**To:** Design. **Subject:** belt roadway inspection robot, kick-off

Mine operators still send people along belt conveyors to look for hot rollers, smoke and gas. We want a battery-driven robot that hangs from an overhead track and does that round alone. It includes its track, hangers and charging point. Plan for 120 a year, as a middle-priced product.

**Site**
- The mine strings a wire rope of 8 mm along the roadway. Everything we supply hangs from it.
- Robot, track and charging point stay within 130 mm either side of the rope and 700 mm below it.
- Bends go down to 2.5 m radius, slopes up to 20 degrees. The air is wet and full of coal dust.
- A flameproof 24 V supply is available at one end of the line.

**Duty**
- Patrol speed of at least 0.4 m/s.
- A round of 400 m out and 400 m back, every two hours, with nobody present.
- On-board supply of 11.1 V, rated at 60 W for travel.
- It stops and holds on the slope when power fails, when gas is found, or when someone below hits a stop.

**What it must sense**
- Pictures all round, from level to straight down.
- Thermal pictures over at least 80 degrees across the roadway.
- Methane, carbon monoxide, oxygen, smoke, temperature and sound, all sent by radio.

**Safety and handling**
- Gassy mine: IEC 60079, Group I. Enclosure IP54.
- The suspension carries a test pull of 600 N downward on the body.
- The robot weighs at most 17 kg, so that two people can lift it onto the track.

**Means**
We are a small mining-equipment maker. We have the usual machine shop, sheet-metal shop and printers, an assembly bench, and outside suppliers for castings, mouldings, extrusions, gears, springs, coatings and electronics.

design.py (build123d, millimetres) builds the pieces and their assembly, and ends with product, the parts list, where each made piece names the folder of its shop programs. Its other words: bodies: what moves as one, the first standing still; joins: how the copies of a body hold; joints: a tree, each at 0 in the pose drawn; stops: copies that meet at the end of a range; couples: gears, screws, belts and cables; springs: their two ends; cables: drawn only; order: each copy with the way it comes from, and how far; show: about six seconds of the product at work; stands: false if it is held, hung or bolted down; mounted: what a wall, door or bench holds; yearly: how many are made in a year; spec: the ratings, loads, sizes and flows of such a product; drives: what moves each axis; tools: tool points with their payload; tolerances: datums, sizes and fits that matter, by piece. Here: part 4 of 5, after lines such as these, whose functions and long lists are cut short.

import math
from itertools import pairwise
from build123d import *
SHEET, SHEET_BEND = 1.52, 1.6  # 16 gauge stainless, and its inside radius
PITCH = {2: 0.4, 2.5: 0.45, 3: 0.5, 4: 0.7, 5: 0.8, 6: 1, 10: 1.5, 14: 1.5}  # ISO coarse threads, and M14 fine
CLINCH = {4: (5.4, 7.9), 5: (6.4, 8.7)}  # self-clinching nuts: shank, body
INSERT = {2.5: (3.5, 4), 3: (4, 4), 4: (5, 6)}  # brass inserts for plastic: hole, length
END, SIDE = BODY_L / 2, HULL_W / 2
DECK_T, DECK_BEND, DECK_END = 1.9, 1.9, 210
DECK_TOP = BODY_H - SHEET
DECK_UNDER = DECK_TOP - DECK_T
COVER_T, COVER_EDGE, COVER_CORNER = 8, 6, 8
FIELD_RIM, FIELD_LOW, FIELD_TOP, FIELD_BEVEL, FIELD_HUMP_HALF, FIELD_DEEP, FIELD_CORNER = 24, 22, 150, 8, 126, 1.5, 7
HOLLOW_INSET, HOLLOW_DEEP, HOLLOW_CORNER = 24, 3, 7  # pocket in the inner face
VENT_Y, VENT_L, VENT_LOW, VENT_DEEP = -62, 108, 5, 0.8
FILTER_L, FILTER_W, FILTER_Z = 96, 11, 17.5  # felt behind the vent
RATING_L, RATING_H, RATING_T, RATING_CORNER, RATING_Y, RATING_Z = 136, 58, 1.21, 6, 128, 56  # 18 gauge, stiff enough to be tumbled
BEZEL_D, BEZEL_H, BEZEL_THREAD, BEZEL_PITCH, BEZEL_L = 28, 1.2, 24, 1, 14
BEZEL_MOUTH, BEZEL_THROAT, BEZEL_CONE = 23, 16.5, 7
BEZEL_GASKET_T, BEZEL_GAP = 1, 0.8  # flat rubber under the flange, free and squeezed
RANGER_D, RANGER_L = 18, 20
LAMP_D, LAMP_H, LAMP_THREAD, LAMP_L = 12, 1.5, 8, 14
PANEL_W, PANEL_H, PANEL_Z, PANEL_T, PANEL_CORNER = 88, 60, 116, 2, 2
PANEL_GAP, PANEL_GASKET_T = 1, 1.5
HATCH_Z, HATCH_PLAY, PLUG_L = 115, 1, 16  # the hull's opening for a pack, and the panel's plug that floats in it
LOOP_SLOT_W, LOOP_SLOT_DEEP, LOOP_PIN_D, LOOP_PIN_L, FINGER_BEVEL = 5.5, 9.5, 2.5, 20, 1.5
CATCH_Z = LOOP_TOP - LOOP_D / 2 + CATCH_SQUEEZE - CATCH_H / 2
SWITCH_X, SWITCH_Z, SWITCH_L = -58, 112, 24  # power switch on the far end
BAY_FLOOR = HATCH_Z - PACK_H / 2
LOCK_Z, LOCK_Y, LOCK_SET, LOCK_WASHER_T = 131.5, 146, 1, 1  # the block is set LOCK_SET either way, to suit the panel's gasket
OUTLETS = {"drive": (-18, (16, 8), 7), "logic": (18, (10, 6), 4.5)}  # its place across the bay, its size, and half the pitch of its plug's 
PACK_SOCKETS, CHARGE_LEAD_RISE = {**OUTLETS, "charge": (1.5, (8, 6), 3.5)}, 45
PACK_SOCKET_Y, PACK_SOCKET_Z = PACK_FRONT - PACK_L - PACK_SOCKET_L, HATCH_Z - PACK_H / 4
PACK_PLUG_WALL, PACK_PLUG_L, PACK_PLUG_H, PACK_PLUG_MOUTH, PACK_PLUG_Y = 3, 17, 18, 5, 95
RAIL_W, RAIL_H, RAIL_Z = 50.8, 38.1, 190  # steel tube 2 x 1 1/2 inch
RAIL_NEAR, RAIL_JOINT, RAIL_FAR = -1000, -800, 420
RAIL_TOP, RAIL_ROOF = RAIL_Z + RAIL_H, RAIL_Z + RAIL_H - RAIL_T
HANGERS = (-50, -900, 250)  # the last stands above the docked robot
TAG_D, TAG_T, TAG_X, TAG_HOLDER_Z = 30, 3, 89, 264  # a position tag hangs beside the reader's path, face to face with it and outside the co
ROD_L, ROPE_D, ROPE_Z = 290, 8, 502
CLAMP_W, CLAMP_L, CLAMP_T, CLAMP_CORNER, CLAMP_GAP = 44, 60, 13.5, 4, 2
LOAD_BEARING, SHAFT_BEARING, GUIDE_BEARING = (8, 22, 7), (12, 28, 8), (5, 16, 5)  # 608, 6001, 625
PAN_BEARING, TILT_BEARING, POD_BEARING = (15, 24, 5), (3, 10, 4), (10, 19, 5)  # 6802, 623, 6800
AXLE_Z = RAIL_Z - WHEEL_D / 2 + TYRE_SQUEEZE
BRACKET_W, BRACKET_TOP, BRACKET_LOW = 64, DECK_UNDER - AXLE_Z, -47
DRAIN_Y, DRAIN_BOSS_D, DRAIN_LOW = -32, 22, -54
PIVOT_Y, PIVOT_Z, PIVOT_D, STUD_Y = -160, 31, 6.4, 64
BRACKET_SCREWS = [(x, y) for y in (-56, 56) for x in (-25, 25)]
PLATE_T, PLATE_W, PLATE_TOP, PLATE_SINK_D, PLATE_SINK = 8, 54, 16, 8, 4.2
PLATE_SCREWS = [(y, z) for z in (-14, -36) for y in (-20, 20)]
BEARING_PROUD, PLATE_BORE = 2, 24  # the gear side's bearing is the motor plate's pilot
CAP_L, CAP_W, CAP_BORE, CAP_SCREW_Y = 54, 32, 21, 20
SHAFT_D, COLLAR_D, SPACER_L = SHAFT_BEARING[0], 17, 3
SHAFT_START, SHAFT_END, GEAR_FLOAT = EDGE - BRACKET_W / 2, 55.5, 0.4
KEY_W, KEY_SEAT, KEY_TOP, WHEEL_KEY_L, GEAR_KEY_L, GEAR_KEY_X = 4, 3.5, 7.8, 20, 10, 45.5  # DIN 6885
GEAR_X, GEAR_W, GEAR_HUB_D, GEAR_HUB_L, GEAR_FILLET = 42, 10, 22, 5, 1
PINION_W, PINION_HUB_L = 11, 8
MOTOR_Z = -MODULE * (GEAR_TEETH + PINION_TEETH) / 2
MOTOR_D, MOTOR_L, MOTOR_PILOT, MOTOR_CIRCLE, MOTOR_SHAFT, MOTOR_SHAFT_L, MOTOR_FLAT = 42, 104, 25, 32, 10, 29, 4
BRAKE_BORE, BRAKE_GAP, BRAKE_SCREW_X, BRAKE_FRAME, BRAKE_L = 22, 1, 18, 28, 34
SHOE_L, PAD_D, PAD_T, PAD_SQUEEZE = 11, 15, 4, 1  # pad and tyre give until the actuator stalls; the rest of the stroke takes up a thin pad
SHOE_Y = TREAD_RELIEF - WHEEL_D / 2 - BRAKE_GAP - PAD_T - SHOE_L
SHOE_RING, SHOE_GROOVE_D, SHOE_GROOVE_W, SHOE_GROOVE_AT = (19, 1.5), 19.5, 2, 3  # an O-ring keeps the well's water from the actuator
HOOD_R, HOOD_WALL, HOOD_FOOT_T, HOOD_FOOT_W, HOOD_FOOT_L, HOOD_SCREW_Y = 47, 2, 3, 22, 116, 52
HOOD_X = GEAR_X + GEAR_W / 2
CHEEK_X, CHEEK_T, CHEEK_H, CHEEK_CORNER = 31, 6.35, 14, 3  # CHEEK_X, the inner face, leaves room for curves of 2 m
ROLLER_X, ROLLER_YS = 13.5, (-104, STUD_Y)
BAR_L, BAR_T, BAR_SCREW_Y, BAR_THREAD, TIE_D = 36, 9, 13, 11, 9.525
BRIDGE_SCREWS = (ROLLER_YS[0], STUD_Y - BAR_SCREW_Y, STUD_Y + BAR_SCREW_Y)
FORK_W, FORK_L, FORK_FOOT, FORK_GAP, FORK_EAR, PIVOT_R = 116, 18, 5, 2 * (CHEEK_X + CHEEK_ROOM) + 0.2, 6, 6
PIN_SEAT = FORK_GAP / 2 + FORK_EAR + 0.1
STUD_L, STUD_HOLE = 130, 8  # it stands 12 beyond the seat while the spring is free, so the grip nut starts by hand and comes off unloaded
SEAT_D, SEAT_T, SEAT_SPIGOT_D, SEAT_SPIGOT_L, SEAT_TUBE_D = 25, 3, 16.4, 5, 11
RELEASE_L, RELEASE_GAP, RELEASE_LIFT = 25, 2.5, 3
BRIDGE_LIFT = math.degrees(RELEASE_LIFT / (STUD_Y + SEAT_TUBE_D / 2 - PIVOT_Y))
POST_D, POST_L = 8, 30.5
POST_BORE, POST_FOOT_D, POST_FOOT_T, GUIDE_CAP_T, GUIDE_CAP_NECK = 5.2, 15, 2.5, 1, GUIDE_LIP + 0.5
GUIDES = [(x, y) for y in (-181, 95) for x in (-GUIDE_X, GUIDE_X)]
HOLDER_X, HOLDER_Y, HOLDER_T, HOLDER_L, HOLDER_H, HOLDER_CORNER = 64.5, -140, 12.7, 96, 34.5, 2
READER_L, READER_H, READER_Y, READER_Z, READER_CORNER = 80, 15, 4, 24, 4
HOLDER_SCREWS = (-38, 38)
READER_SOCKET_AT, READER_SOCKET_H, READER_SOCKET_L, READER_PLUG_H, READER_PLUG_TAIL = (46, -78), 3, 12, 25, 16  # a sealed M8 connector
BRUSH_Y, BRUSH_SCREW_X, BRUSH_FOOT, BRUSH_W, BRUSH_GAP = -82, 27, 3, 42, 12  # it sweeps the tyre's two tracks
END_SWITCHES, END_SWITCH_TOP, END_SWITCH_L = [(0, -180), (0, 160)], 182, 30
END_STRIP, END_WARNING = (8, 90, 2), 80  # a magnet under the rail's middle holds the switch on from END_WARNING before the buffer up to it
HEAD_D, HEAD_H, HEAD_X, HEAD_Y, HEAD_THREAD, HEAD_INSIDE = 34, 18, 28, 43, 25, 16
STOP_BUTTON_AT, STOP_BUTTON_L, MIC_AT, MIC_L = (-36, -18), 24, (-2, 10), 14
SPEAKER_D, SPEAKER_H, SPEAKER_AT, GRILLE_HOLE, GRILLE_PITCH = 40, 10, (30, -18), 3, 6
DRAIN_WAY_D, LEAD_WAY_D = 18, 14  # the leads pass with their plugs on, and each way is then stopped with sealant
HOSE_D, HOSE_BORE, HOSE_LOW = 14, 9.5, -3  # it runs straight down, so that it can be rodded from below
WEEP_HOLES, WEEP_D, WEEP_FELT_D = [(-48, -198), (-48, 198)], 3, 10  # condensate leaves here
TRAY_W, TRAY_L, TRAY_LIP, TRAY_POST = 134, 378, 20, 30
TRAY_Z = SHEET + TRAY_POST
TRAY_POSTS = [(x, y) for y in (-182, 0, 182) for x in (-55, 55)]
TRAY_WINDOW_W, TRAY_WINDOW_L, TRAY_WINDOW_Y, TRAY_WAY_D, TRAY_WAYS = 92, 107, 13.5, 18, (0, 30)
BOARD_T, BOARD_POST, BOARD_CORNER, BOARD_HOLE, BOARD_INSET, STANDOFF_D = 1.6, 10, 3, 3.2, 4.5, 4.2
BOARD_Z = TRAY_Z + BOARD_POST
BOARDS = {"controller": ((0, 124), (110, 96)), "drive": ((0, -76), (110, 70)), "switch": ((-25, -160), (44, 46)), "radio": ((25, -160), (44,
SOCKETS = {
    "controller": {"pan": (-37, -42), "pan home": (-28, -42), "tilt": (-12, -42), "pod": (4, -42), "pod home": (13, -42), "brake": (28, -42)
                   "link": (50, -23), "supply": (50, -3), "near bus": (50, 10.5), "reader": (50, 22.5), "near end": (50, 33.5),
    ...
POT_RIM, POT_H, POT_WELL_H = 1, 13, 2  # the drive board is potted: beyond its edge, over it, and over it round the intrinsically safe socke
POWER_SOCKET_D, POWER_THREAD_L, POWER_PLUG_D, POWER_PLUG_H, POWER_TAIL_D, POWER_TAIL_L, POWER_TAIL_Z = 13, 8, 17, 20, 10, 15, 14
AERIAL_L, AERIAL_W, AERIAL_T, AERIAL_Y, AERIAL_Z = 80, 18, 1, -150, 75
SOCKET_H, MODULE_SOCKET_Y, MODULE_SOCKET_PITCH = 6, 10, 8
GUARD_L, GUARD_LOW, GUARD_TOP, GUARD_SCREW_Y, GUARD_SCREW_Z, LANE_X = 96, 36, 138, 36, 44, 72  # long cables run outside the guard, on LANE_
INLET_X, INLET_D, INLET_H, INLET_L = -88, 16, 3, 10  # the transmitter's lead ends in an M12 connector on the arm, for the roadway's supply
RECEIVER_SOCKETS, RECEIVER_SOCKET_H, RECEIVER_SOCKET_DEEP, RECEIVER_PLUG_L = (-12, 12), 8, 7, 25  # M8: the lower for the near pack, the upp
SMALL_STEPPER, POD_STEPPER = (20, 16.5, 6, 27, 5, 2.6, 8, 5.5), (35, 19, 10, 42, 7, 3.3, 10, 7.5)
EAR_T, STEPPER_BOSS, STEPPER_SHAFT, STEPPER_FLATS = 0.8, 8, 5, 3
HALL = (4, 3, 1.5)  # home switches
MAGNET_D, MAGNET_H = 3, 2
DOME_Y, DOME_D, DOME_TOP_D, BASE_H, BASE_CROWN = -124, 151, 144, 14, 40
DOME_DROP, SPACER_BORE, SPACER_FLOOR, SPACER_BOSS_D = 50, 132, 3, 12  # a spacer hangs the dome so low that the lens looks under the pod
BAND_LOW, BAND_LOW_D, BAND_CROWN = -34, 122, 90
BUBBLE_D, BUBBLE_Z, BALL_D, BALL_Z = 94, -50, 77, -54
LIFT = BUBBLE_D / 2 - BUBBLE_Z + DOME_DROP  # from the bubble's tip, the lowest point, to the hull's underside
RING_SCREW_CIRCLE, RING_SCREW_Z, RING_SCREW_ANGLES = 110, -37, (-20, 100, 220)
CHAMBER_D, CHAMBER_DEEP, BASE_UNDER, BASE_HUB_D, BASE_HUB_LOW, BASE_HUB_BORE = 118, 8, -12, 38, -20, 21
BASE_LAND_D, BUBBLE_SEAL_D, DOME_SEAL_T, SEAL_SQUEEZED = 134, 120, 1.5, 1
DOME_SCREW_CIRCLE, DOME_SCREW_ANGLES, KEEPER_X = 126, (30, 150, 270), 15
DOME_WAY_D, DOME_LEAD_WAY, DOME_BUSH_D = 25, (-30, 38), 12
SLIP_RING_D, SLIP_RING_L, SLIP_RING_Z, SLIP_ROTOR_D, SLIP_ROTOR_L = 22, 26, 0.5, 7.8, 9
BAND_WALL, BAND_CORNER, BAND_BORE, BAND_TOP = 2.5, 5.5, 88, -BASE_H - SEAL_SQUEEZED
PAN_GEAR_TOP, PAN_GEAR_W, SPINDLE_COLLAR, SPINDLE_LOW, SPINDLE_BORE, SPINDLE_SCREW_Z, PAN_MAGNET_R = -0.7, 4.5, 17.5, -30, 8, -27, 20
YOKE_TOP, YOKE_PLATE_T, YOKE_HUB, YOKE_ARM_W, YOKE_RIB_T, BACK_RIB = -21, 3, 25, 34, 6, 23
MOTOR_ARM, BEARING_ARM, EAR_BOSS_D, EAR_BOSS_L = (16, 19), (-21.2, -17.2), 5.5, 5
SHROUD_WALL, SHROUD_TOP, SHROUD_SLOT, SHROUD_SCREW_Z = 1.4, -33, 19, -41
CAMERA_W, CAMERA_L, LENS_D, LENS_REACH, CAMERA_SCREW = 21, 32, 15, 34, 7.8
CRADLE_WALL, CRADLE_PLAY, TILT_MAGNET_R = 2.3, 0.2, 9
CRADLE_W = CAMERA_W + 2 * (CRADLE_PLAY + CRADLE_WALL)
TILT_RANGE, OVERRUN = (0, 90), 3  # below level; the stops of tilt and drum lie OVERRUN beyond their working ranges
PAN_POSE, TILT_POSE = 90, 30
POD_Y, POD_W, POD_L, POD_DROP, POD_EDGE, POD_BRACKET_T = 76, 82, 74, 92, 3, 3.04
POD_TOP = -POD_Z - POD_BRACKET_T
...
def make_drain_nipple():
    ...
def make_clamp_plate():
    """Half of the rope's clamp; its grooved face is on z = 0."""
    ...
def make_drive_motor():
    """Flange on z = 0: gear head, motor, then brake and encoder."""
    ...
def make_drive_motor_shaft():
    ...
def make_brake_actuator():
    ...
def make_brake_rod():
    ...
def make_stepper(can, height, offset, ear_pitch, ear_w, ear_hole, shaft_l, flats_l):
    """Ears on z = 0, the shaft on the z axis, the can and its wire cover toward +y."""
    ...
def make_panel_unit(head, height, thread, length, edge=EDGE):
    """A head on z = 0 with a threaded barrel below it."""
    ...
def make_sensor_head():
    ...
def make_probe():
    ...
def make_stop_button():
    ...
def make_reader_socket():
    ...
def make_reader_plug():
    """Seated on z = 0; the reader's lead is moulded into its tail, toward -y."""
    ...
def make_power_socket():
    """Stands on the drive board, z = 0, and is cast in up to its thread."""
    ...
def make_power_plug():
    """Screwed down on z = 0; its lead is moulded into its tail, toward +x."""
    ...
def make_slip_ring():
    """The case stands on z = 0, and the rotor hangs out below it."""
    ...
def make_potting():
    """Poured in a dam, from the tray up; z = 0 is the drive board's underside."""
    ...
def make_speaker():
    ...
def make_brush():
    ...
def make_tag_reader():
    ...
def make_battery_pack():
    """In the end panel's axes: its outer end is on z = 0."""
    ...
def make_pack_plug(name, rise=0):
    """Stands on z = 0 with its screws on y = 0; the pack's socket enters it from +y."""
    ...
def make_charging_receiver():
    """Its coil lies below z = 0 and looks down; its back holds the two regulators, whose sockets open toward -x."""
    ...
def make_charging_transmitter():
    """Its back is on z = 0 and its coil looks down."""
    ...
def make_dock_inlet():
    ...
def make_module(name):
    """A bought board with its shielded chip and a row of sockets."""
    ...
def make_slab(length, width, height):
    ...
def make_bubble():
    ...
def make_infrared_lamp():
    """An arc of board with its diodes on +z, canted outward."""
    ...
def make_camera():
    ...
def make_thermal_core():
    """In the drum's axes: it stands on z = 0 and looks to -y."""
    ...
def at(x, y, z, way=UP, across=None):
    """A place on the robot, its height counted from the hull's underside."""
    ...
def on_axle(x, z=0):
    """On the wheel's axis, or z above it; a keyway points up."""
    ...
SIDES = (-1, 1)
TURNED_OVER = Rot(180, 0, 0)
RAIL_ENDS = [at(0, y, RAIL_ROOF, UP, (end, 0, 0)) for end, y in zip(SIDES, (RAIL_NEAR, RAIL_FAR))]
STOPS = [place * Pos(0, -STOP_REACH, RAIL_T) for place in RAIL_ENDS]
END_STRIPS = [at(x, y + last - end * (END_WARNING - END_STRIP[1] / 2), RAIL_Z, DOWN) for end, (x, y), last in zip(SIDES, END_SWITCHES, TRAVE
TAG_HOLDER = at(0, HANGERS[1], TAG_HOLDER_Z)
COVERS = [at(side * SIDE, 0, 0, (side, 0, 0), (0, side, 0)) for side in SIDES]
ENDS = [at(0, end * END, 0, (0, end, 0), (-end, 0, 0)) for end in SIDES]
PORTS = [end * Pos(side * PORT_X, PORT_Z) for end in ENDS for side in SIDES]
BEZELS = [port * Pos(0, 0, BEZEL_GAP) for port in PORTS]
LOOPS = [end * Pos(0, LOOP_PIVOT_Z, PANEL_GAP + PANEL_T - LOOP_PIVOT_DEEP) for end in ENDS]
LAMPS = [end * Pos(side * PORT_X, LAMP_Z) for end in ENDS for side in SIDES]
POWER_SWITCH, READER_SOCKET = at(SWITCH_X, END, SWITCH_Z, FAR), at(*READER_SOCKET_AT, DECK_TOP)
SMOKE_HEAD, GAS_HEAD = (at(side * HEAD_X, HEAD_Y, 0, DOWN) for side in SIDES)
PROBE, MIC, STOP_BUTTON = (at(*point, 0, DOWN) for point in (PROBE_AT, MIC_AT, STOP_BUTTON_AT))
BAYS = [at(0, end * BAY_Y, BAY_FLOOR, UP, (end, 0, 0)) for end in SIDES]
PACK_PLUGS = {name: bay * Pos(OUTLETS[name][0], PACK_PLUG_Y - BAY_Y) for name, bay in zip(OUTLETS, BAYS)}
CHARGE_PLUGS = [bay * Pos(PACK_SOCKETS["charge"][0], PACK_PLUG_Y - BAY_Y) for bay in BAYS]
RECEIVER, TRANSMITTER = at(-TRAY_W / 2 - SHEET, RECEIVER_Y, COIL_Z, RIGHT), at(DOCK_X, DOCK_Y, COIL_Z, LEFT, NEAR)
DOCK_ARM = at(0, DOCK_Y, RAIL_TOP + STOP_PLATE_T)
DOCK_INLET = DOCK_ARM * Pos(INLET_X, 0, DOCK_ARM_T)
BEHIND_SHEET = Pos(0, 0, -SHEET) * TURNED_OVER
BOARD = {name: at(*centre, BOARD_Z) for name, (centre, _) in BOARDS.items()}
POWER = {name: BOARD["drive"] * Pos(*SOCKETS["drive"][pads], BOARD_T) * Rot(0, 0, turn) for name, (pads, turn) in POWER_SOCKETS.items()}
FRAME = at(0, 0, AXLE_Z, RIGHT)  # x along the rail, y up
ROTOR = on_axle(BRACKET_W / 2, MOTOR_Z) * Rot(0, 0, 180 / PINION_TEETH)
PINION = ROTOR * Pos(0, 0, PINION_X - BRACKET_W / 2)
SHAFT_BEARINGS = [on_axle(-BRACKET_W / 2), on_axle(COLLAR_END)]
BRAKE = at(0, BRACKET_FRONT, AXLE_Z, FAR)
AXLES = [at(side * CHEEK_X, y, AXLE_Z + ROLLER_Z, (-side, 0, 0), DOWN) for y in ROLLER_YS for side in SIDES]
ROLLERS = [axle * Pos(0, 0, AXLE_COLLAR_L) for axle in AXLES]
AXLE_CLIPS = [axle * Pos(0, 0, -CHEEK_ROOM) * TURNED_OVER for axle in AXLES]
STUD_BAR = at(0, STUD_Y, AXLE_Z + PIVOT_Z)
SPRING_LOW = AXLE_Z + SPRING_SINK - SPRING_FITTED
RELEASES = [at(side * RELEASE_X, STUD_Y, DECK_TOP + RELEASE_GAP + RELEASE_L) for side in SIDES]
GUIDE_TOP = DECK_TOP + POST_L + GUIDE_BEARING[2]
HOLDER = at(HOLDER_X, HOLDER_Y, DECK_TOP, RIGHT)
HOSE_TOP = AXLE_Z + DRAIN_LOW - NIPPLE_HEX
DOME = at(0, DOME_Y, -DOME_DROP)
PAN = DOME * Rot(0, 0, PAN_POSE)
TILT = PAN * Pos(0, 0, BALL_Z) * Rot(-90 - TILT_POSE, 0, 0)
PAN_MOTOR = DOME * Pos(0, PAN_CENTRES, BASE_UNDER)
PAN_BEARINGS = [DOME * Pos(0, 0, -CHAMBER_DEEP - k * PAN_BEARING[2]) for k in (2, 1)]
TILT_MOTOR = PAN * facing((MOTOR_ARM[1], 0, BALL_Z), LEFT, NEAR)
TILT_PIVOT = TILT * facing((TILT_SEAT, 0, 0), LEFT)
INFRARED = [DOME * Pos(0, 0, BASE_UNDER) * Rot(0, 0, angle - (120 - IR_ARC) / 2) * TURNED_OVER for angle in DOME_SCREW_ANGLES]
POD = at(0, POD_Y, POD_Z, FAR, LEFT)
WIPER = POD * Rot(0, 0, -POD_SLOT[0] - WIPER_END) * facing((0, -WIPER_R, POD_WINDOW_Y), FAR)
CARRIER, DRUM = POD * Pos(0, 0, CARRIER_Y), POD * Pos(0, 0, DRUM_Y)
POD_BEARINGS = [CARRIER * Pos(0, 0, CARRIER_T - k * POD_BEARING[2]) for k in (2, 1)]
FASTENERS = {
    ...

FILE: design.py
    "Fork screw, thread lock": ("ISO7380 M4x12", [at(x, y, DECK_TOP + FORK_FOOT) for x, y in FORK_SCREWS]),
    "Bracket screw, thread lock": ("ISO7380 M6x12", [at(x, y, DECK_TOP) for x, y in BRACKET_SCREWS]),
    "Motor screw, thread lock": ("ISO4762 M4x10", [FRAME * Pos(y, z, BRACKET_W / 2 + PLATE_T - PLATE_SINK) for y, z in MOTOR_SCREWS]),
    "Plate screw, thread lock": ("ISO4762 M4x12", [FRAME * Pos(y, z, BRACKET_W / 2 + PLATE_T - PLATE_SINK) for y, z in PLATE_SCREWS]),
    "Cap screw, thread lock": ("ISO4762 M4x10", [at(-BRACKET_W / 2 - DECK_T, side * CAP_SCREW_Y, AXLE_Z, LEFT) for side in SIDES]),
    "Pinion set screw, thread lock": ("ISO4026 M5x6", [PINION * facing((MOTOR_FLAT + 6, 0, PINION_W + PINION_HUB_L / 2), RIGHT)]),
    "Brake screw, thread lock": ("ISO4762 M3x10", [BRAKE * Pos(side * BRAKE_SCREW_X, 0, -3) * TURNED_OVER for side in SIDES]),
    "Hood screw": ("ISO7380 M4x8", [at(x, y, DECK_TOP + HOOD_FOOT_T) for x, y in HOOD_SCREWS]),
    "Brush screw": ("ISO7380 M4x8", [at(x, y, DECK_TOP + BRUSH_FOOT) for x, y in BRUSH_SCREWS]),
    "Guide screw, thread lock": ("ISO4762 M5x45", [at(x, y, GUIDE_TOP + GUIDE_CAP_NECK + GUIDE_CAP_T) for x, y in GUIDES]),
    "Holder screw": ("ISO4762 M4x10", [at(HOLDER_X, HOLDER_Y + y, DECK_UNDER, DOWN) for y in HOLDER_SCREWS]),
    "Bridge screw, thread lock": ("ISO4762 M5x16", [at(side * (CHEEK_X + CHEEK_T), y, AXLE_Z + PIVOT_Z, (side, 0, 0)) for side in SIDES for y in BRIDGE_SCREWS]),
    "Clamp stud, thread lock": ("ROD M6x130", [STUD_BAR * Pos(0, 0, BAR_T / 2)]),
    "Release screw": ("ISO4762 M6x25", RELEASES),  # with a nylon patch
    "Grip nut": ("ISO7040 M6", [at(0, STUD_Y, SPRING_LOW - SEAT_T, DOWN)]),
    "Dome screw": ("ISO4762 M4x70", [DOME * Pos(x, y, BASE_UNDER) * TURNED_OVER for x, y in DOME_SCREWS]),
    "Keeper screw": ("ISO7380 M4x8", [DOME * Pos(side * KEEPER_X, 0, -CHAMBER_DEEP) for side in SIDES]),
    "Pan motor insert": ("INSERT M2.5x4", [DOME * Pos(x, y, -CHAMBER_DEEP) for x, y in PAN_MOTOR_SCREWS]),
    "Pan motor screw": ("ISO4762 M2.5x5", [DOME * Pos(x, y, BASE_UNDER - EAR_T) * TURNED_OVER for x, y in PAN_MOTOR_SCREWS]),
    "Yoke screw": ("ISO7380 M3x8", [PAN * facing((0, YOKE_HUB / 2, SPINDLE_SCREW_Z), FAR)]),

    "Tilt motor screw": ("TAPPING 2.2x5.5", [TILT_MOTOR * Pos(side * SMALL_STEPPER[3] / 2, SMALL_STEPPER[2], -EAR_T) * TURNED_OVER for side in SIDES]),
    "Tilt pivot screw": ("TAPPING 2.9x9.5", [TILT_PIVOT * Pos(0, 0, TILT_BEARING[2])]),
    "Camera screw": ("ISO4762 M2x6", [TILT * Pos(side * CAMERA_SCREW, side * CAMERA_SCREW, CAMERA_L / 2 + 2) for side in SIDES]),
    "Shroud screw": ("TAPPING 2.2x6.5", [PAN * facing((-BALL_D / 2, 0, SHROUD_SCREW_Z), LEFT), PAN * facing((0, -BALL_D / 2, SHROUD_SCREW_Z), NEAR)]),
    "Ring insert": ("INSERT M3x4", [DOME * Pos(x, y, -CHAMBER_DEEP) for x, y in RING_SCREWS]),
    "Ring screw": ("ISO4762 M3x30", [DOME * Pos(x, y, RING_SCREW_Z) * TURNED_OVER for x, y in RING_SCREWS]),
    "Pod insert": ("INSERT M4x6", [at(x, POD_Y + y, -POD_BRACKET_T) for x, y in POD_SCREWS]),
    "Pod screw": ("ISO10642 M4x8", [at(x, POD_Y + y, 0) for x, y in POD_SCREWS]),
    "Ear screw, thread lock": ("ISO7380 M4x8", [at(0, POD_Y + y, -POD_BRACKET_T, DOWN) for y in POD_EARS]),
    "Carrier screw": ("ISO7380 M4x10", [CARRIER * facing((side * CARRIER_SCREW_X, POD_TOP, CARRIER_T / 2), FAR) for side in SIDES]),
    "Pod motor screw, thread lock": ("ISO4762 M3x10", [CARRIER * Pos(x, y, -EAR_T) * TURNED_OVER for x, y in POD_MOTOR_SCREWS]),
    "Stop pin": ("ISO2338 3x8", [DRUM * Pos(0, STOP_PIN_R, DRUM_DISC) * TURNED_OVER]),
    "Core screw": ("ISO10642 M3x8", [DRUM * Pos(side * CORE_SCREW, -CORE_SCREW) * TURNED_OVER for side in SIDES]),
    "Lid screw": ("TAPPING 2.9x9.5", [POD * Pos(side * LID_SCREW_X, LID_SCREW_Z, POD_L) for side in SIDES]),
}
# Flat lock nuts, by their thread. Bought lamps, switches, sockets and heads come with a sealing ring under the head, which is not drawn
LOCK_NUTS = {
    "Bezel nut": (BEZEL_THREAD, [place * BEHIND_SHEET for place in PORTS]),
    "Head nut": (HEAD_THREAD, [place * BEHIND_SHEET for place in (SMOKE_HEAD, GAS_HEAD)]),
    "Lamp nut": (LAMP_THREAD, [place * BEHIND_SHEET for place in LAMPS]),
    "Switch nut": (16, [place * BEHIND_SHEET for place in (POWER_SWITCH, STOP_BUTTON)]),
    "Probe nut": (12, [place * BEHIND_SHEET for place in (PROBE, MIC)]),
    "End switch nut": (12, [at(x, y, z, way) for z, way in ((DECK_TOP, UP), (DECK_UNDER, DOWN)) for x, y in END_SWITCHES]),
    "Socket nut": (10, [at(*READER_SOCKET_AT, DECK_UNDER, DOWN)]),
    "Inlet nut": (12, [DOCK_ARM * facing((INLET_X, 0, 0), DOWN)]),
}


def places(name):
    return {**FASTENERS, **LOCK_NUTS}[name][1]


if __name__ == "__main__":
    rivet_nut, clamp_plate, stop_block, stop_plate, buffer = make_rivet_nut(), make_clamp_plate(), make_stop_block(), make_stop_plate(), make_buffer()
    side_cover, cover_gasket, vent_filter = make_side_cover(), make_cover_gasket(), make_vent_filter()
    port_bezel, end_panel, panel_gasket, pull_loop = make_port_bezel(), make_end_panel(), make_panel_gasket(), make_pull_loop()
    battery_pack, battery_bay, tray_post = make_battery_pack(), make_battery_bay(), make_tray_post()
    lock_block, rail_cap, infrared_lamp = make_lock_block(), make_rail_cap(), make_infrared_lamp()
    power_socket, power_plug = make_power_socket(), make_power_plug()
    charge_plug, receiver_plug = make_pack_plug("charge", CHARGE_LEAD_RISE), make_panel_unit(10, RECEIVER_PLUG_L, 8, 6, 2)
    shaft_spacer, load_axle, bridge_cheek = make_shaft_spacer(), make_load_axle(), make_bridge_cheek()
    guide_wheel, guide_post, guide_cap = make_guide_wheel(), make_guide_post(), make_guide_cap()
    ranger, lamp, sensor_head = make_disc(RANGER_D, RANGER_L), make_panel_unit(LAMP_D, LAMP_H, LAMP_THREAD, LAMP_L), make_sensor_head()
    aerial, end_switch = make_slab(AERIAL_L, AERIAL_W, AERIAL_T), shank(12, END_SWITCH_L)
    hall, magnet, end_magnet = make_slab(*HALL), make_disc(MAGNET_D, MAGNET_H), make_slab(*END_STRIP)
    small_stepper, small_stepper_shaft = make_stepper(*SMALL_STEPPER)
    pod_stepper, pod_stepper_shaft = make_stepper(*POD_STEPPER)
    load_inner, load_outer = make_bearing_rings(*LOAD_BEARING)
    shaft_inner, shaft_outer = make_bearing_rings(*SHAFT_BEARING)
    guide_inner, guide_outer = make_bearing_rings(*GUIDE_BEARING)
    pan_inner, pan_outer = make_bearing_rings(*PAN_BEARING)
    tilt_inner, tilt_outer = make_bearing_rings(*TILT_BEARING)
    pod_inner, pod_outer = make_bearing_rings(*POD_BEARING)
    roller_clip, e_clip = make_circlip(LOAD_BEARING[0]), make_e_clip()
    lock_nut = {d: make_nut(d, flats, height) for d, (flats, height, _) in LOCK_NUT.items()}
    rod_nut, nylon_nut = make_nut(10, *NUT[10]), {d: make_nylon_insert_nut(d) for d in NYLON_NUT_H}
    clinch_nut = {d: make_clinch_nut(d) for d in CLINCH}
    button = {size: make_button_screw(*size) for size in ((3, 8), (4, 6), (4, 8), (4, 10), (4, 12), (5, 10), (6, 12))}
    cap = {size: make_cap_screw(*size) for size in ((2, 6), (2.5, 5), (3, 10), (3, 30), (4, 10), (4, 12), (4, 70), (5, 16), (5, 20), (5, 45), (5, 90), (6, RELEASE_L))}
    tapping = {size: make_tapping_screw(*size) for size in ((2.2, 5.5), (2.2, 6.5), (2.9, 9.5))}
    countersunk = {d: make_countersunk_screw(d, 8) for d in (3, 4)}
    hanger_rod, clamp_bolt = shank(10, ROD_L), make_hex_bolt(6, 40)
    floor_grommet, tray_grommet, bezel_gasket, weep_filter = make_grommet(LEAD_WAY_D), make_grommet(TRAY_WAY_D), make_bezel_gasket(), make_weep_filter()
    loop_catch, loop_pin, lock_washer = make_loop_catch(), make_dowel(LOOP_PIN_D, LOOP_PIN_L), make_sleeve(5.3, 10, LOCK_WASHER_T)
    slip_ring, slip_ring_rotor = make_slip_ring()
    dome_seal = make_dome_seal()
    board_post, insert = make_sleeve(3, STANDOFF_D, BOARD_POST), {d: make_sleeve(d, *size, UNDER) for d, size in INSERT.items()}

    assembly = Compound(children=[
        at(0, RAIL_JOINT, RAIL_Z) * make_rail(),  # Rail-1
        at(0, RAIL_NEAR, RAIL_Z) * make_end_rail(),  # End rail-1
        at(0, RAIL_JOINT, RAIL_ROOF) * make_rail_splice(),  # Rail splice-1
        *[place * button[5, 10] for place in places("Splice screw, thread lock")],  # Splice screw, thread lock
        *[place * clinch_nut[5] for place in places("Splice nut")],  # Splice nut
        TAG_HOLDER * make_tag_holder(),  # Tag holder-1
        at(TAG_X, HANGERS[1], DECK_TOP + READER_Z, RIGHT) * make_disc(TAG_D, TAG_T),  # Position tag-1
        at(0, RAIL_NEAR, ROPE_Z, FAR) * make_disc(ROPE_D, RAIL_FAR - RAIL_NEAR),  # Rope-1
        *[at(0, y, RAIL_TOP) * rivet_nut for y in HANGERS],  # Rivet nut
        *[place * hanger_rod for place in places("Hanger rod")],  # Hanger rod
        *[place * rod_nut for place in places("Tag nut")],  # Tag nut
        *[place * rod_nut for place in places("Rod nut")],  # Rod nut
        *[at(0, y, ROPE_Z + side * CLAMP_GAP / 2, (0, 0, -side)) * clamp_plate for side in SIDES for y in HANGERS],  # Clamp plate
        *[place * clamp_bolt for place in places("Clamp bolt")],  # Clamp bolt
        *[place * nylon_nut[6] for place in places("Clamp nut")],  # Clamp nut
        *[end * stop_block for end in RAIL_ENDS],  # Stop block
        *[stop * stop_plate for stop in STOPS],  # Stop plate
        *[stop * seat * buffer for stop in STOPS for seat in BUFFER_SEATS],  # Buffer
        *[place * end_magnet for place in END_STRIPS],  # End magnet
        *[place * cap[5, 20] for place in places("Stop screw, thread lock")],  # Stop screw, thread lock
        *[end * facing((0, 0, 0), FAR, LEFT) * rail_cap for end in RAIL_ENDS],  # Rail cap
        *[place * button[4, 8] for place in places("Rail cap screw, thread lock")],  # Rail cap screw, thread lock
        DOCK_ARM * make_dock_arm(),  # Dock arm-1
        TRANSMITTER * make_charging_transmitter(),  # Charging transmitter-1
        *[place * button[4, 12] for place in places("Transmitter screw")],  # Transmitter screw
        DOCK_INLET * make_dock_inlet(),  # Dock inlet-1
        *[place * lock_nut[12] for place in places("Inlet nut")],  # Inlet nut

        at(0, 0, 0) * make_hull(),  # Hull-1
        *[place * clinch_nut[4] for place in places("Hull nut")],  # Hull nut
        *[place * clinch_nut[4] for place in places("Floor nut")],  # Floor nut
        at(0, 0, DECK_TOP) * make_deck(),  # Deck-1
        *[place * clinch_nut[4] for place in places("Flange nut")],  # Flange nut
        *[place * clinch_nut[4] for place in places("Deck nut")],  # Deck nut
        *[place * clinch_nut[5] for place in places("Post nut")],  # Post nut
        *[place * button[4, 8] for place in places("Deck screw, thread lock")],  # Deck screw, thread lock
        *[cover * side_cover for cover in COVERS],  # Side cover
        *[cover * cover_gasket for cover in COVERS],  # Cover gasket
        *[cover * Pos(VENT_Y, FILTER_Z) * vent_filter for cover in COVERS],  # Vent filter
        *[at(side * (SIDE + HOLLOW_DEEP), AERIAL_Y, AERIAL_Z, (-side, 0, 0)) * aerial for side in SIDES],  # Aerial
        *[place * button[4, 10] for place in places("Cover screw")],  # Cover screw
        COVERS[1] * Pos(RATING_Y, RATING_Z, COVER_T - FIELD_DEEP) * make_rating_plate(),  # Rating plate-1

        *[place * port_bezel for place in BEZELS],  # Port bezel
        *[port * bezel_gasket for port in PORTS],  # Bezel gasket
        *[place * Pos(0, 0, BEZEL_H - BEZEL_CONE - RANGER_L) * ranger for place in BEZELS],  # Ranger
        *[place * lock_nut[BEZEL_THREAD] for place in places("Bezel nut")],  # Bezel nut
        *[place * lamp for place in LAMPS],  # Signal lamp
        *[place * lock_nut[LAMP_THREAD] for place in places("Lamp nut")],  # Lamp nut
        POWER_SWITCH * make_panel_unit(18, 2, 16, SWITCH_L),  # Power switch-1
        STOP_BUTTON * make_stop_button(),  # Stop button-1
        *[place * lock_nut[16] for place in places("Switch nut")],  # Switch nut
        GAS_HEAD * sensor_head,  # Gas head-1
        SMOKE_HEAD * sensor_head,  # Smoke head-1
        *[place * lock_nut[HEAD_THREAD] for place in places("Head nut")],  # Head nut
        PROBE * make_probe(),  # Temperature probe-1
        MIC * make_panel_unit(14, 2, 12, MIC_L),  # Microphone-1
        *[place * lock_nut[12] for place in places("Probe nut")],  # Probe nut
        at(*SPEAKER_AT, SHEET) * make_speaker(),  # Loudspeaker-1
        *[at(x, y, SHEET) * weep_filter for x, y in WEEP_HOLES],  # Weep filter
        at(0, DRAIN_Y, 0) * make_grommet(DRAIN_WAY_D),  # Drain grommet-1
        *[at(x, y, 0) * floor_grommet for x, y in LEAD_WAYS],  # Floor grommet
        at(0, DRAIN_Y, HOSE_LOW) * make_sleeve(HOSE_BORE, HOSE_D, HOSE_TOP - HOSE_LOW),  # Drain hose-1

        *[end * Pos(0, HATCH_Z, PANEL_GAP) * end_panel for end in ENDS],  # End panel
        *[end * Pos(0, HATCH_Z) * panel_gasket for end in ENDS],  # Panel gasket
        *[place * pull_loop for place in LOOPS],  # Pull loop
        *[end * Pos(0, CATCH_Z, PANEL_GAP + PANEL_T) * loop_catch for end in ENDS],  # Loop catch
        *[place * loop_pin for place in places("Loop pin")],  # Loop pin
        *[end * Pos(0, HATCH_Z, PANEL_GAP - PLUG_L) * battery_pack for end in ENDS],  # Battery pack
        *[place * lock_washer for place in places("Lock washer")],  # Lock washer
        *[place * cap[5, 90] for place in places("Lock screw")],  # Lock screw
        *[at(0, end * LOCK_Y, DECK_UNDER, UP, (end, 0, 0)) * lock_block for end in SIDES],  # Lock block
        *[place * button[4, 10] for place in places("Block screw, thread lock")],  # Block screw, thread lock
        *[bay * battery_bay for bay in BAYS],  # Battery bay
        PACK_PLUGS["drive"] * make_pack_plug("drive"),  # Drive plug-1
        PACK_PLUGS["logic"] * make_pack_plug("logic"),  # Logic plug-1
        *[place * charge_plug for place in CHARGE_PLUGS],  # Charge plug
        *[place * button[3, 8] for place in places("Pack plug screw")],  # Pack plug screw
        *[place * clinch_nut[4] for place in places("Bay nut")],  # Bay nut
        *[place * button[4, 8] for place in places("Bay screw, thread lock")],  # Bay screw, thread lock

        at(0, 0, TRAY_Z) * make_tray(),  # Tray-1
        *[at(x, DOME_Y, TRAY_Z) * tray_grommet for x in TRAY_WAYS],  # Tray grommet
        *[at(x, y, SHEET) * tray_post for x, y in TRAY_POSTS],  # Tray post
        *[place * button[4, 8] for place in places("Floor screw, thread lock")],  # Floor screw, thread lock
        *[place * button[4, 8] for place in places("Tray screw, thread lock")],  # Tray screw, thread lock
        *[place * clinch_nut[4] for place in places("Tray nut")],  # Tray nut
        at(TRAY_W / 2, 0, 0, RIGHT) * make_cable_guard(),  # Cable guard-1
        *[place * button[4, 6] for place in places("Guard screw, thread lock")],  # Guard screw, thread lock
        RECEIVER * make_receiver_holder(),  # Receiver holder-1
        RECEIVER * make_charging_receiver(),  # Charging receiver-1
        *[place * button[3, 8] for place in places("Receiver screw")],  # Receiver screw
        *[place * button[4, 6] for place in places("Receiver holder screw, thread lock")],  # Receiver holder screw, thread lock
        *[RECEIVER * seat * receiver_plug for seat in RECEIVER_SEATS],  # Receiver plug
        *[place * board_post for place in places("Board post")],  # Board post
        BOARD["controller"] * make_controller_board(),  # Controller board-1
        BOARD["drive"] * make_drive_board(),  # Drive board-1
        BOARD["switch"] * make_module("switch"),  # Network module-1
        BOARD["radio"] * make_module("radio"),  # Radio module-1
        *[place * button[3, 8] for place in places("Board screw")],  # Board screw
        POWER["Supply"] * power_socket,  # Supply socket-1
        POWER["Motor"] * power_socket,  # Motor socket-1
        BOARD["drive"] * make_potting(),  # Potting-1
        POWER["Supply"] * Pos(0, 0, POT_H) * power_plug,  # Supply plug-1
        POWER["Motor"] * Pos(0, 0, POT_H) * power_plug,  # Motor plug-1

        at(0, 0, AXLE_Z) * make_drive_bracket(),  # Drive bracket-1
        *[place * button[4, 12] for place in places("Fork screw, thread lock")],  # Fork screw, thread lock
        *[place * button[6, 12] for place in places("Bracket screw, thread lock")],  # Bracket screw, thread lock
        at(0, DRAIN_Y, AXLE_Z + DRAIN_LOW, DOWN) * make_drain_nipple(),  # Drain nipple-1
        on_axle(0) * make_main_shaft(),  # Main shaft-1
        on_axle(0) * make_wheel_hub(),  # Wheel hub-1
        on_axle(0) * make_tyre(),  # Tyre-1
        at(0, 0, AXLE_Z + KEY_SEAT) * make_key(WHEEL_KEY_L),  # Wheel key-1
        at(GEAR_KEY_X, 0, AXLE_Z + KEY_SEAT) * make_key(GEAR_KEY_L),  # Gear key-1
        *[place * shaft_inner for place in SHAFT_BEARINGS],  # Shaft bearing inner ring
        *[place * shaft_outer for place in SHAFT_BEARINGS],  # Shaft bearing outer ring
        *[place * Pos(0, 0, SHAFT_BEARING[2]) * shaft_spacer for place in SHAFT_BEARINGS],  # Shaft spacer
        at(-BRACKET_W / 2, 0, AXLE_Z, LEFT) * make_bearing_cap(),  # Bearing cap-1
        *[place * cap[4, 10] for place in places("Cap screw, thread lock")],  # Cap screw, thread lock
        on_axle(BRACKET_W / 2 + BEARING_PROUD) * make_wave_washer(),  # Wave washer-1
        FRAME * Pos(0, 0, BRACKET_W / 2) * make_motor_plate(),  # Motor plate-1
        *[place * cap[4, 12] for place in places("Plate screw, thread lock")],  # Plate screw, thread lock
        on_axle(BRACKET_W / 2, MOTOR_Z) * make_drive_motor(),  # Drive motor-1
        ROTOR * make_drive_motor_shaft(),  # Drive motor shaft-1
        *[place * cap[4, 10] for place in places("Motor screw, thread lock")],  # Motor screw, thread lock
        PINION * make_drive_pinion(),  # Drive pinion-1
        *[place * make_set_screw(5, 6) for place in places("Pinion set screw, thread lock")],  # Pinion set screw, thread lock
        on_axle(GEAR_X) * make_drive_gear(),  # Drive gear-1
        on_axle(GEAR_X + GEAR_W + GEAR_FLOAT) * make_circlip(SHAFT_D),  # Gear circlip-1
        at(HOOD_X, 0, DECK_TOP) * make_gear_hood(),  # Gear hood-1
        *[place * button[4, 8] for place in places("Hood screw")],  # Hood screw
        BRAKE * make_brake_actuator(),  # Brake actuator-1
        BRAKE * make_brake_rod(),  # Brake rod-1
        at(0, SHOE_Y, AXLE_Z, FAR) * make_brake_shoe(),  # Brake shoe-1
        at(0, SHOE_Y + SHOE_GROOVE_AT + SHOE_GROOVE_W / 2, AXLE_Z, FAR) * make_o_ring(*SHOE_RING),  # Shoe O-ring-1
        at(0, SHOE_Y + SHOE_L, AXLE_Z, FAR) * make_brake_pad(),  # Brake pad-1
        *[place * cap[3, 10] for place in places("Brake screw, thread lock")],  # Brake screw, thread lock

        *[FRAME * Pos(0, 0, side * (CHEEK_X + CHEEK_T / 2)) * bridge_cheek for side in SIDES],  # Bridge cheek
        STUD_BAR * make_stud_bar(),  # Stud bar-1
        FRAME * Pos(ROLLER_YS[0], PIVOT_Z) * make_bridge_tie(),  # Bridge tie-1
        *[place * cap[5, 16] for place in places("Bridge screw, thread lock")],  # Bridge screw, thread lock
        *[place * load_axle for place in AXLES],  # Load axle

        *[place * roller_clip for place in AXLE_CLIPS],  # Axle circlip
        *[place * load_inner for place in ROLLERS],  # Roller inner ring
        *[place * load_outer for place in ROLLERS],  # Roller outer ring
        *[place * Pos(0, 0, LOAD_BEARING[2]) * roller_clip for place in ROLLERS],  # Roller circlip
        at(0, PIVOT_Y, DECK_TOP) * make_pivot_fork(),  # Pivot fork-1
        FRAME * Pos(PIVOT_Y, PIVOT_Z) * make_pivot_pin(),  # Pivot pin-1
        *[at(side * PIN_SEAT, PIVOT_Y, AXLE_Z + PIVOT_Z, (side, 0, 0), NEAR) * e_clip for side in SIDES],  # Pin clip
        *[place * shank(6, STUD_L) for place in places("Clamp stud, thread lock")],  # Clamp stud, thread lock
        at(0, STUD_Y, DECK_TOP) * make_stud_seal(),  # Stud seal-1
        at(0, STUD_Y, DECK_TOP) * make_stud_cap(),  # Stud cap-1
        *[place * cap[6, RELEASE_L] for place in RELEASES],  # Release screw
        at(0, STUD_Y, SPRING_LOW) * make_clamp_spring(),  # Clamp spring-1
        at(0, STUD_Y, SPRING_LOW) * make_spring_seat(),  # Spring seat-1
        *[place * nylon_nut[6] for place in places("Grip nut")],  # Grip nut

        *[at(x, y, DECK_TOP) * guide_post for x, y in GUIDES],  # Guide post
        *[at(x, y, DECK_TOP + POST_L) * guide_inner for x, y in GUIDES],  # Guide inner ring
        *[at(x, y, DECK_TOP + POST_L) * guide_outer for x, y in GUIDES],  # Guide outer ring
        *[at(x, y, GUIDE_TOP) * guide_wheel for x, y in GUIDES],  # Guide wheel
        *[at(x, y, GUIDE_TOP) * guide_cap for x, y in GUIDES],  # Guide cap
        *[place * cap[5, 45] for place in places("Guide screw, thread lock")],  # Guide screw, thread lock
        HOLDER * make_reader_holder(),  # Reader holder-1
        HOLDER * Pos(READER_Y, READER_Z) * make_tag_reader(),  # Tag reader-1
        *[place * cap[4, 10] for place in places("Holder screw")],  # Holder screw
        READER_SOCKET * make_reader_socket(),  # Reader socket-1
        *[place * lock_nut[10] for place in places("Socket nut")],  # Socket nut
        READER_SOCKET * Pos(0, 0, READER_SOCKET_H) * make_reader_plug(),  # Reader plug-1
        at(0, BRUSH_Y, DECK_TOP) * make_brush(),  # Rail brush-1
        *[place * button[4, 8] for place in places("Brush screw")],  # Brush screw
        *[at(x, y, END_SWITCH_TOP) * end_switch for x, y in END_SWITCHES],  # End switch
        *[place * lock_nut[12] for place in places("End switch nut")],  # End switch nut

        DOME * make_dome_base(),  # Dome base-1
        *[place * insert[3] for place in places("Ring insert")],  # Ring insert
        *[place * insert[2.5] for place in places("Pan motor insert")],  # Pan motor insert
        DOME * facing((*DOME_LEAD_WAY, BASE_UNDER), DOWN) * make_cable_bush(DOME_BUSH_D, 4),  # Dome bush-1
        *[DOME * Pos(0, 0, z - SEAL_SQUEEZED) * dome_seal for z in (0, DOME_DROP)],  # Dome seal
        DOME * make_dome_spacer(),  # Dome spacer-1
        *[place * cap[4, 70] for place in places("Dome screw")],  # Dome screw
        DOME * Pos(0, 0, -BASE_H) * make_band_seal(),  # Band seal-1
        DOME * make_infrared_band(),  # Infrared band-1
        DOME * Pos(0, 0, BAND_LOW + BAND_WALL) * make_light_baffle(),  # Light baffle-1
        *[place * infrared_lamp for place in INFRARED],  # Infrared lamp
        DOME * Pos(0, 0, BAND_LOW - SEAL_SQUEEZED) * make_bubble_seal(),  # Bubble seal-1
        DOME * Pos(0, 0, BUBBLE_Z) * make_bubble(),  # Bubble-1
        DOME * make_trim_ring(),  # Trim ring-1
        *[place * cap[3, 30] for place in places("Ring screw")],  # Ring screw
        *[place * pan_inner for place in PAN_BEARINGS],  # Pan bearing inner ring
        *[place * pan_outer for place in PAN_BEARINGS],  # Pan bearing outer ring
        *[place * button[4, 8] for place in places("Keeper screw")],  # Keeper screw
        PAN_MOTOR * small_stepper,  # Pan motor-1
        PAN_MOTOR * small_stepper_shaft,  # Pan motor shaft-1
        *[place * cap[2.5, 5] for place in places("Pan motor screw")],  # Pan motor screw
        PAN_MOTOR * Pos(0, 0, SMALL_STEPPER[6] - SMALL_STEPPER[7]) * make_pan_pinion(),  # Pan pinion-1
        PAN * make_pan_spindle(),  # Pan spindle-1
        DOME * Pos(0, 0, SLIP_RING_Z) * slip_ring,  # Slip ring-1
        PAN * Pos(0, 0, SLIP_RING_Z) * slip_ring_rotor,  # Slip ring rotor-1
        DOME * Pos(0, 0, SPACER_FLOOR) * make_ring_collar(),  # Ring collar-1
        PAN * Pos(0, PAN_MAGNET_R, PAN_GEAR_TOP - PAN_GEAR_W) * magnet,  # Pan magnet-1
        DOME * Pos(0, -PAN_MAGNET_R, -CHAMBER_DEEP) * hall,  # Pan home sensor-1
        PAN * make_yoke(),  # Yoke-1
        *[place * button[3, 8] for place in places("Yoke screw")],  # Yoke screw
        TILT_MOTOR * small_stepper,  # Tilt motor-1
        TILT * facing((MOTOR_ARM[1], 0, 0), LEFT, UP) * small_stepper_shaft,  # Tilt motor shaft-1
        *[place * tapping[2.2, 5.5] for place in places("Tilt motor screw")],  # Tilt motor screw
        TILT * make_camera_cradle(),  # Camera cradle-1
        TILT * make_camera(),  # Camera-1
        *[place * cap[2, 6] for place in places("Camera screw")],  # Camera screw
        TILT_PIVOT * tilt_inner,  # Tilt bearing inner ring-1
        TILT_PIVOT * tilt_outer,  # Tilt bearing outer ring-1
        *[place * tapping[2.9, 9.5] for place in places("Tilt pivot screw")],  # Tilt pivot screw
        TILT * facing((-CRADLE_W / 2, -TILT_MAGNET_R, 0), RIGHT) * magnet,  # Tilt magnet-1
        PAN * facing((BEARING_ARM[1], 0, BALL_Z + TILT_MAGNET_R), RIGHT) * hall,  # Tilt home sensor-1
        PAN * Pos(0, 0, BALL_Z) * make_shroud(),  # Shroud-1
        *[place * tapping[2.2, 6.5] for place in places("Shroud screw")],  # Shroud screw

        at(0, POD_Y, -POD_BRACKET_T) * make_pod_bracket(),  # Pod bracket-1
        *[place * button[4, 8] for place in places("Ear screw, thread lock")],  # Ear screw, thread lock
        POD * make_pod_housing(),  # Pod housing-1
        WIPER * make_drum_wiper(),  # Drum wiper-1
        *[place * insert[4] for place in places("Pod insert")],  # Pod insert
        *[place * countersunk[4] for place in places("Pod screw")],  # Pod screw
        POD * Pos(0, 0, POD_L - POD_LID_T) * make_pod_lid(),  # Pod lid-1
        *[place * tapping[2.9, 9.5] for place in places("Lid screw")],  # Lid screw
        CARRIER * make_drum_carrier(),  # Drum carrier-1
        *[place * button[4, 10] for place in places("Carrier screw")],  # Carrier screw
        CARRIER * pod_stepper,  # Pod motor-1
        CARRIER * pod_stepper_shaft,  # Pod motor shaft-1
        *[place * cap[3, 10] for place in places("Pod motor screw, thread lock")],  # Pod motor screw, thread lock
        *[place * pod_inner for place in POD_BEARINGS],  # Drum bearing inner ring
        *[place * pod_outer for place in POD_BEARINGS],  # Drum bearing outer ring
        CARRIER * Pos(0, DRUM_MAGNET_R, CARRIER_T) * hall,  # Drum home sensor-1
        DRUM * make_drum(),  # Drum-1
        *[place * make_dowel(STOP_PIN_D, STOP_PIN_L) for place in places("Stop pin")],  # Stop pin
        DRUM * Pos(0, DRUM_MAGNET_R) * magnet,  # Drum magnet-1
        DRUM * Pos(0, 0, DRUM_DISC) * make_thermal_core(),  # Thermal core-1
        *[place * countersunk[3] for place in places("Core screw")],  # Core screw
        POD * facing((0, -WINDOW_SEAT, POD_WINDOW_Y), NEAR) * make_disc(WINDOW_D, WINDOW_T),  # Thermal window-1
    ])


# ---------------------------------------------------------------- the product

def made(folder, material, finish, *threads):
    return {"folder": folder, "material": material, "finish": finish, **({"threads": list(threads)} if threads else {})}


def unit(name, material, finish, grams, *threads, **more):
    return {"bought": name, "material": material, "finish": finish, "grams": grams, **({"threads": list(threads)} if threads else {}), **more}


def thread(male, d, start, end, pitch=None, xy=(0, 0)):
    return {"male": male, "d": d, "pitch": pitch or PITCH[d], "from": [*xy, start], "to": [*xy, end]}


def barrel(d, length):
    """The fine thread of something that sits in a panel."""
    return thread(True, d, 0, -length, LOCK_NUT[d][2])


def copies(name, count=None):
    return [f"{name}-{k + 1}" for k in range(count or len(places(name)))]


def one(*names, k=1):
    return [f"{name}-{k}" for name in names]


def spot(place, x=0, y=0, z=0):
    return [round(v, 3) for v in (place * Pos(x, y, z)).position]


def heading(place, way=UP):
    return [round(v, 4) + 0 for v in (place * Pos(way)).position - place.position]


def put(names, way=None, travel=60):
    return {"put": [names] if isinstance(names, str) else names, **({"from": list(way), "travel": travel} if way else {})}


def group(name, *steps):
    return {"group": name, "steps": list(steps)}


def fit(name, travel=30, only=slice(None)):
    """The steps that put fasteners on, each along its own axis."""
    ways = {}
    for copy, place in list(zip(copies(name), places(name)))[only]:
        ways.setdefault(tuple(heading(place)), []).append(copy)
    return [put(names, way, travel) for way, names in ways.items()]


def rings(name, k=1):
    return one(f"{name} inner ring", f"{name} outer ring", k=k)


def hinge(name, on, place, way=UP, **more):
    return {"name": name, "type": "hinge", "on": on, "moves": name, "at": spot(place), "axis": heading(place, way), **more}


def lead(d, *corners, on=(), finish="black rubber"):
    """A cable through corners on the hull, bent at three diameters; on names the moving bodies of the first corners."""
    points = [Vector(c) + Vector(0, 0, LIFT) for c in corners]
    bodies = [*on, *["carriage"] * (len(points) - len(on))]
    legs = [b - a for a, b in pairwise(points)]
    through = [(bodies[0], points[0], legs[0])]
    for k, (before, after) in enumerate(pairwise(legs), 1):
        room = min(before.length * (0.9 if k == 1 else 0.49), after.length * (0.9 if k == len(legs) - 1 else 0.49))
        back = min(3.2 * d * math.tan(math.radians(before.get_angle(after)) / 2), room)
        through += [(bodies[k], points[k] - before.normalized() * back, before), (bodies[k], points[k] + after.normalized() * back, after)]
    through.append((bodies[-1], points[-1], legs[-1]))
    return {"d": d, "finish": finish, "through": [[body, [round(v, 2) for v in point], [round(v, 3) for v in way.normalized()]] for body, point, way in through]}


def within(place, *points):
    """Points of a place, as corners of a cable."""
    return [(place * Pos(point)).position - Vector(0, 0, LIFT) for point in points]


def plug(board, socket, z):
    """The last two corners of a cable: at height z over a socket, and in it. A module's sockets go by number."""
    u, v = SOCKETS[board][socket] if board in SOCKETS else ((socket - 2.5) * MODULE_SOCKET_PITCH, MODULE_SOCKET_Y)
    x, y = BOARDS[board][0]
    return [(x + u, y + v, z), (x + u, y + v, BOARD_Z + BOARD_T + SOCKET_H)]


def power_tail(name, reach):
    """The last two corners of a cable: so far before a power plug's tail, and in it."""
    return within(POWER[name], *[(POWER_TAIL_L + x, 0, POT_H + POWER_TAIL_Z) for x in (reach, 0)])


def charge_lead(k, *between):
    """From a pack's charge inlet, across to the receiver's side and along it to its plug."""
    inlet, (back, up) = Vector(0, PACK_SOCKET_Y - PACK_PLUG_Y, PACK_SOCKET_Z - BAY_FLOOR), polar(2 * CHARGE_LEAD_OUT, CHARGE_LEAD_RISE)
    start, turn = within(CHARGE_PLUGS[k], inlet, inlet + Vector(0, -back, up))
    end, = within(RECEIVER * RECEIVER_SEATS[k], (0, 0, RECEIVER_PLUG_L))
    return lead(4, start, turn, *[(end.X, y, z) for y, z in between], end, finish="orange rubber")


def lane(z, *ys):
    return [(LANE_X, y, z) for y in ys]


def up_through_window(x, socket, z):
    """From under the tray to one of the controller's front sockets."""
    return [(x, WINDOW_RISE, DUCT_Z), (x, WINDOW_RISE, z), *plug("controller", socket, z)]


def up_through_tray(x, y, board, socket, z):
    return [(TRAY_WAYS[1] + x, DOME_Y + y, DUCT_Z), (TRAY_WAYS[1] + x, DOME_Y + y, z), *plug(board, socket, z)]


DUCT_Z, WINDOW_RISE = 24, 58  # cables under the tray, and where they come up
CHARGE_LEAD_OUT, CHARGE_LEAD_Z = 25, 114  # from the inlet to the first bend; the near pack's lead over the motor
DRIVE_PLUG_X, LOGIC_PLUG_X = (PACK_PLUGS[name].position.X for name in OUTLETS)
RANGER_BACK, LAMP_BACK = END + BEZEL_GAP + BEZEL_H - BEZEL_CONE - RANGER_L, END - LAMP_L
MOTOR_AXIS_Z, SWITCH_BACK = AXLE_Z + MOTOR_Z, END_SWITCH_TOP - END_SWITCH_L
SLIP_RING_ENDS = (SLIP_RING_Z - SLIP_ROTOR_L, SLIP_RING_Z + SLIP_RING_L)
BRAKE_STROKE = BRAKE_GAP + PAD_SQUEEZE
RELEASE_TURN = -360 * (RELEASE_GAP + math.radians(BRIDGE_LIFT) * (STUD_Y - (6 - PITCH[6]) / 2 - PIVOT_Y)) / PITCH[6]
TILT_ENDS = (TILT_POSE - TILT_RANGE[1] - OVERRUN, TILT_POSE - TILT_RANGE[0] + OVERRUN)
DRUM_ENDS = (DRUM_RANGE[0] - OVERRUN, DRUM_RANGE[1] + OVERRUN)

STAINLESS, ALUMINIUM, STEEL, GEAR_STEEL, ABS = "stainless steel 304", "aluminium 6061-T6", "steel C45", "case-hardening steel 16MnCr5", "ABS"
TURNING_STAINLESS, RAIL_STEEL, OUTER_ABS, RAIL_PAINT = "stainless steel 303", "galvanised steel DX51D", "ABS V0", "#2b2d33 paint"
WHITE, WHITE_PLASTIC, BLACK_PLASTIC = "white paint", "white plastic", "black plastic"
DRIVE_MOTOR = "brushless planetary gear motor 42 mm, encapsulated, 12 V, 45 W, 16:1, 187 rpm, 2 N m, with encoder and 0.3 N m spring brake"
BRAKE_ACTUATOR = "linear stepper actuator 28 mm, captive, 12 V, 150 N, self-locking, with home switch"
SLIP_RING = "capsule slip ring 22 mm, 18 ways of 2 A, for 100 Mbit Ethernet"
DOME_MOTOR = "geared stepper motor 20 mm, bipolar, 12 V, 1 W, 1:85, 0.05 N m"
POD_MOTOR = "geared stepper motor 35 mm, bipolar, 12 V, 2 W, 1:85, 0.15 N m"
HOME_SENSOR = unit("Hall switch 5 V, flat case 4 x 3 x 1.5, with lead", "PBT-GF30", BLACK_PLASTIC, 0.1)
BEARINGS = {"Roller": 608, "Shaft bearing": 6001, "Guide": 625, "Pan bearing": 6802, "Tilt bearing": 623, "Drum bearing": 6800}
SEAT_BAND = [0, 0.012]  # about k6: it gives the inner rings their light press; the seats are drawn at nominal size

TWO, FOUR = (1, 2), (1, 2, 3, 4)

MOVING = {
    "wheel": one("Main shaft", "Wheel hub", "Tyre", "Wheel key", "Gear key", "Drive gear", "Gear circlip") + copies("Shaft spacer", 2) + copies("Shaft bearing inner ring", 2),
    "rotor": one("Drive motor shaft", "Drive pinion", "Pinion set screw, thread lock"),
    "bridge": one("Stud bar", "Bridge tie", "Clamp stud, thread lock", "Spring seat", "Grip nut") + copies("Bridge cheek", 2) + copies("Bridge screw, thread lock")
    + [copy for name in ("Load axle", "Axle circlip", "Roller inner ring", "Roller circlip") for copy in copies(name, 4)],
    **{f"release {k}": one("Release screw", k=k) for k in TWO},
    **{f"loop {k}": one("Pull loop", k=k) for k in TWO},
    **{f"roller {k}": one("Roller outer ring", k=k) for k in FOUR},
    **{f"guide {k}": one("Guide wheel", "Guide outer ring", k=k) for k in FOUR},
    "brake": one("Brake rod", "Brake shoe", "Shoe O-ring", "Brake pad"),
    "pan": one("Pan spindle", "Slip ring rotor", "Pan magnet", "Yoke", "Yoke screw", "Tilt motor", "Tilt bearing outer ring", "Tilt home sensor", "Shroud")
    + copies("Pan bearing inner ring", 2) + copies("Tilt motor screw") + copies("Shroud screw"),
    "pan pinion": one("Pan motor shaft", "Pan pinion"),
    "tilt": one("Tilt motor shaft", "Camera cradle", "Camera", "Tilt bearing inner ring", "Tilt pivot screw", "Tilt magnet") + copies("Camera screw"),
    "drum": one("Pod motor shaft", "Drum", "Stop pin", "Drum magnet", "Thermal core", "Thermal window") + copies("Core screw") + copies("Drum bearing inner ring", 2),
}

DRIVE_STEPS = [
    group("wheel set", put("Wheel hub-1"), put("Tyre-1", RIGHT, 45)),
    group("shaft set", put("Main shaft-1"), put("Wheel key-1", UP, 15)),
    group("motor set", put("Motor plate-1"), put(one("Drive motor", "Drive motor shaft"), LEFT, 35), *fit("Motor screw, thread lock"), put("Drive pinion-1", RIGHT, 25), *fit("Pinion set screw, thread lock")),
    group("brake set", put(one("Brake actuator", "Brake rod")), put("Brake shoe-1", FAR, 15), put("Shoe O-ring-1", FAR, 15), put("Brake pad-1", FAR, 10)),
    group("drive", put("Drive bracket-1"), put("@wheel set", UP, 70), put("@shaft set", RIGHT, 70), put(rings("Shaft bearing", 2), RIGHT, 35),
          put("Shaft spacer-1", LEFT, 20), put(rings("Shaft bearing"), LEFT, 15), put("Bearing cap-1", LEFT, 10), *fit("Cap screw, thread lock"),
          put("Drain nipple-1", DOWN, 15), put("Wave washer-1", RIGHT, 30), put("@motor set", RIGHT, 110), *fit("Plate screw, thread lock"), put("Shaft spacer-2", RIGHT, 30), put("Gear key-1", UP, 20), put("Drive gear-1", RIGHT, 30), put("Gear circlip-1", RIGHT, 15),
          put("@brake set", NEAR, 30), *fit("Brake screw, thread lock", 40)),
    *[group(f"cheek set {k}", put(f"Bridge cheek-{k}"),
            *[step for n in (k, k + 2) for step in (put(f"Load axle-{n}", heading(AXLES[n - 1]), 15), put(f"Axle circlip-{n}", heading(AXLE_CLIPS[n - 1]), 10),
                                                    put(rings("Roller", n), heading(AXLES[n - 1]), 15), put(f"Roller circlip-{n}", heading(AXLES[n - 1]), 10))]) for k in TWO],
    group("bridge set", put("Stud bar-1"), put("Clamp stud, thread lock-1", DOWN, 20), put("@cheek set 1", LEFT, 25), put("Bridge tie-1", RIGHT, 10), put("@cheek set 2", RIGHT, 25),
          *fit("Bridge screw, thread lock"), *fit("Release screw")),
    *[group(f"guide set {k}", put(f"Guide wheel-{k}"), put(rings("Guide", k), DOWN, 15)) for k in FOUR],
    group("reader set", put("Reader holder-1"), put("Tag reader-1", RIGHT, 20)),
    *[group(f"bay set {k}", put(f"Battery bay-{k}"), *fit("Bay nut", 10, slice(4 * k - 4, 4 * k)), put([plug, f"Charge plug-{k}"], UP, 20), *fit("Pack plug screw", 20, slice(4 * k - 4, 4 * k)))
      for k, plug in zip(TWO, one("Drive plug", "Logic plug"))],
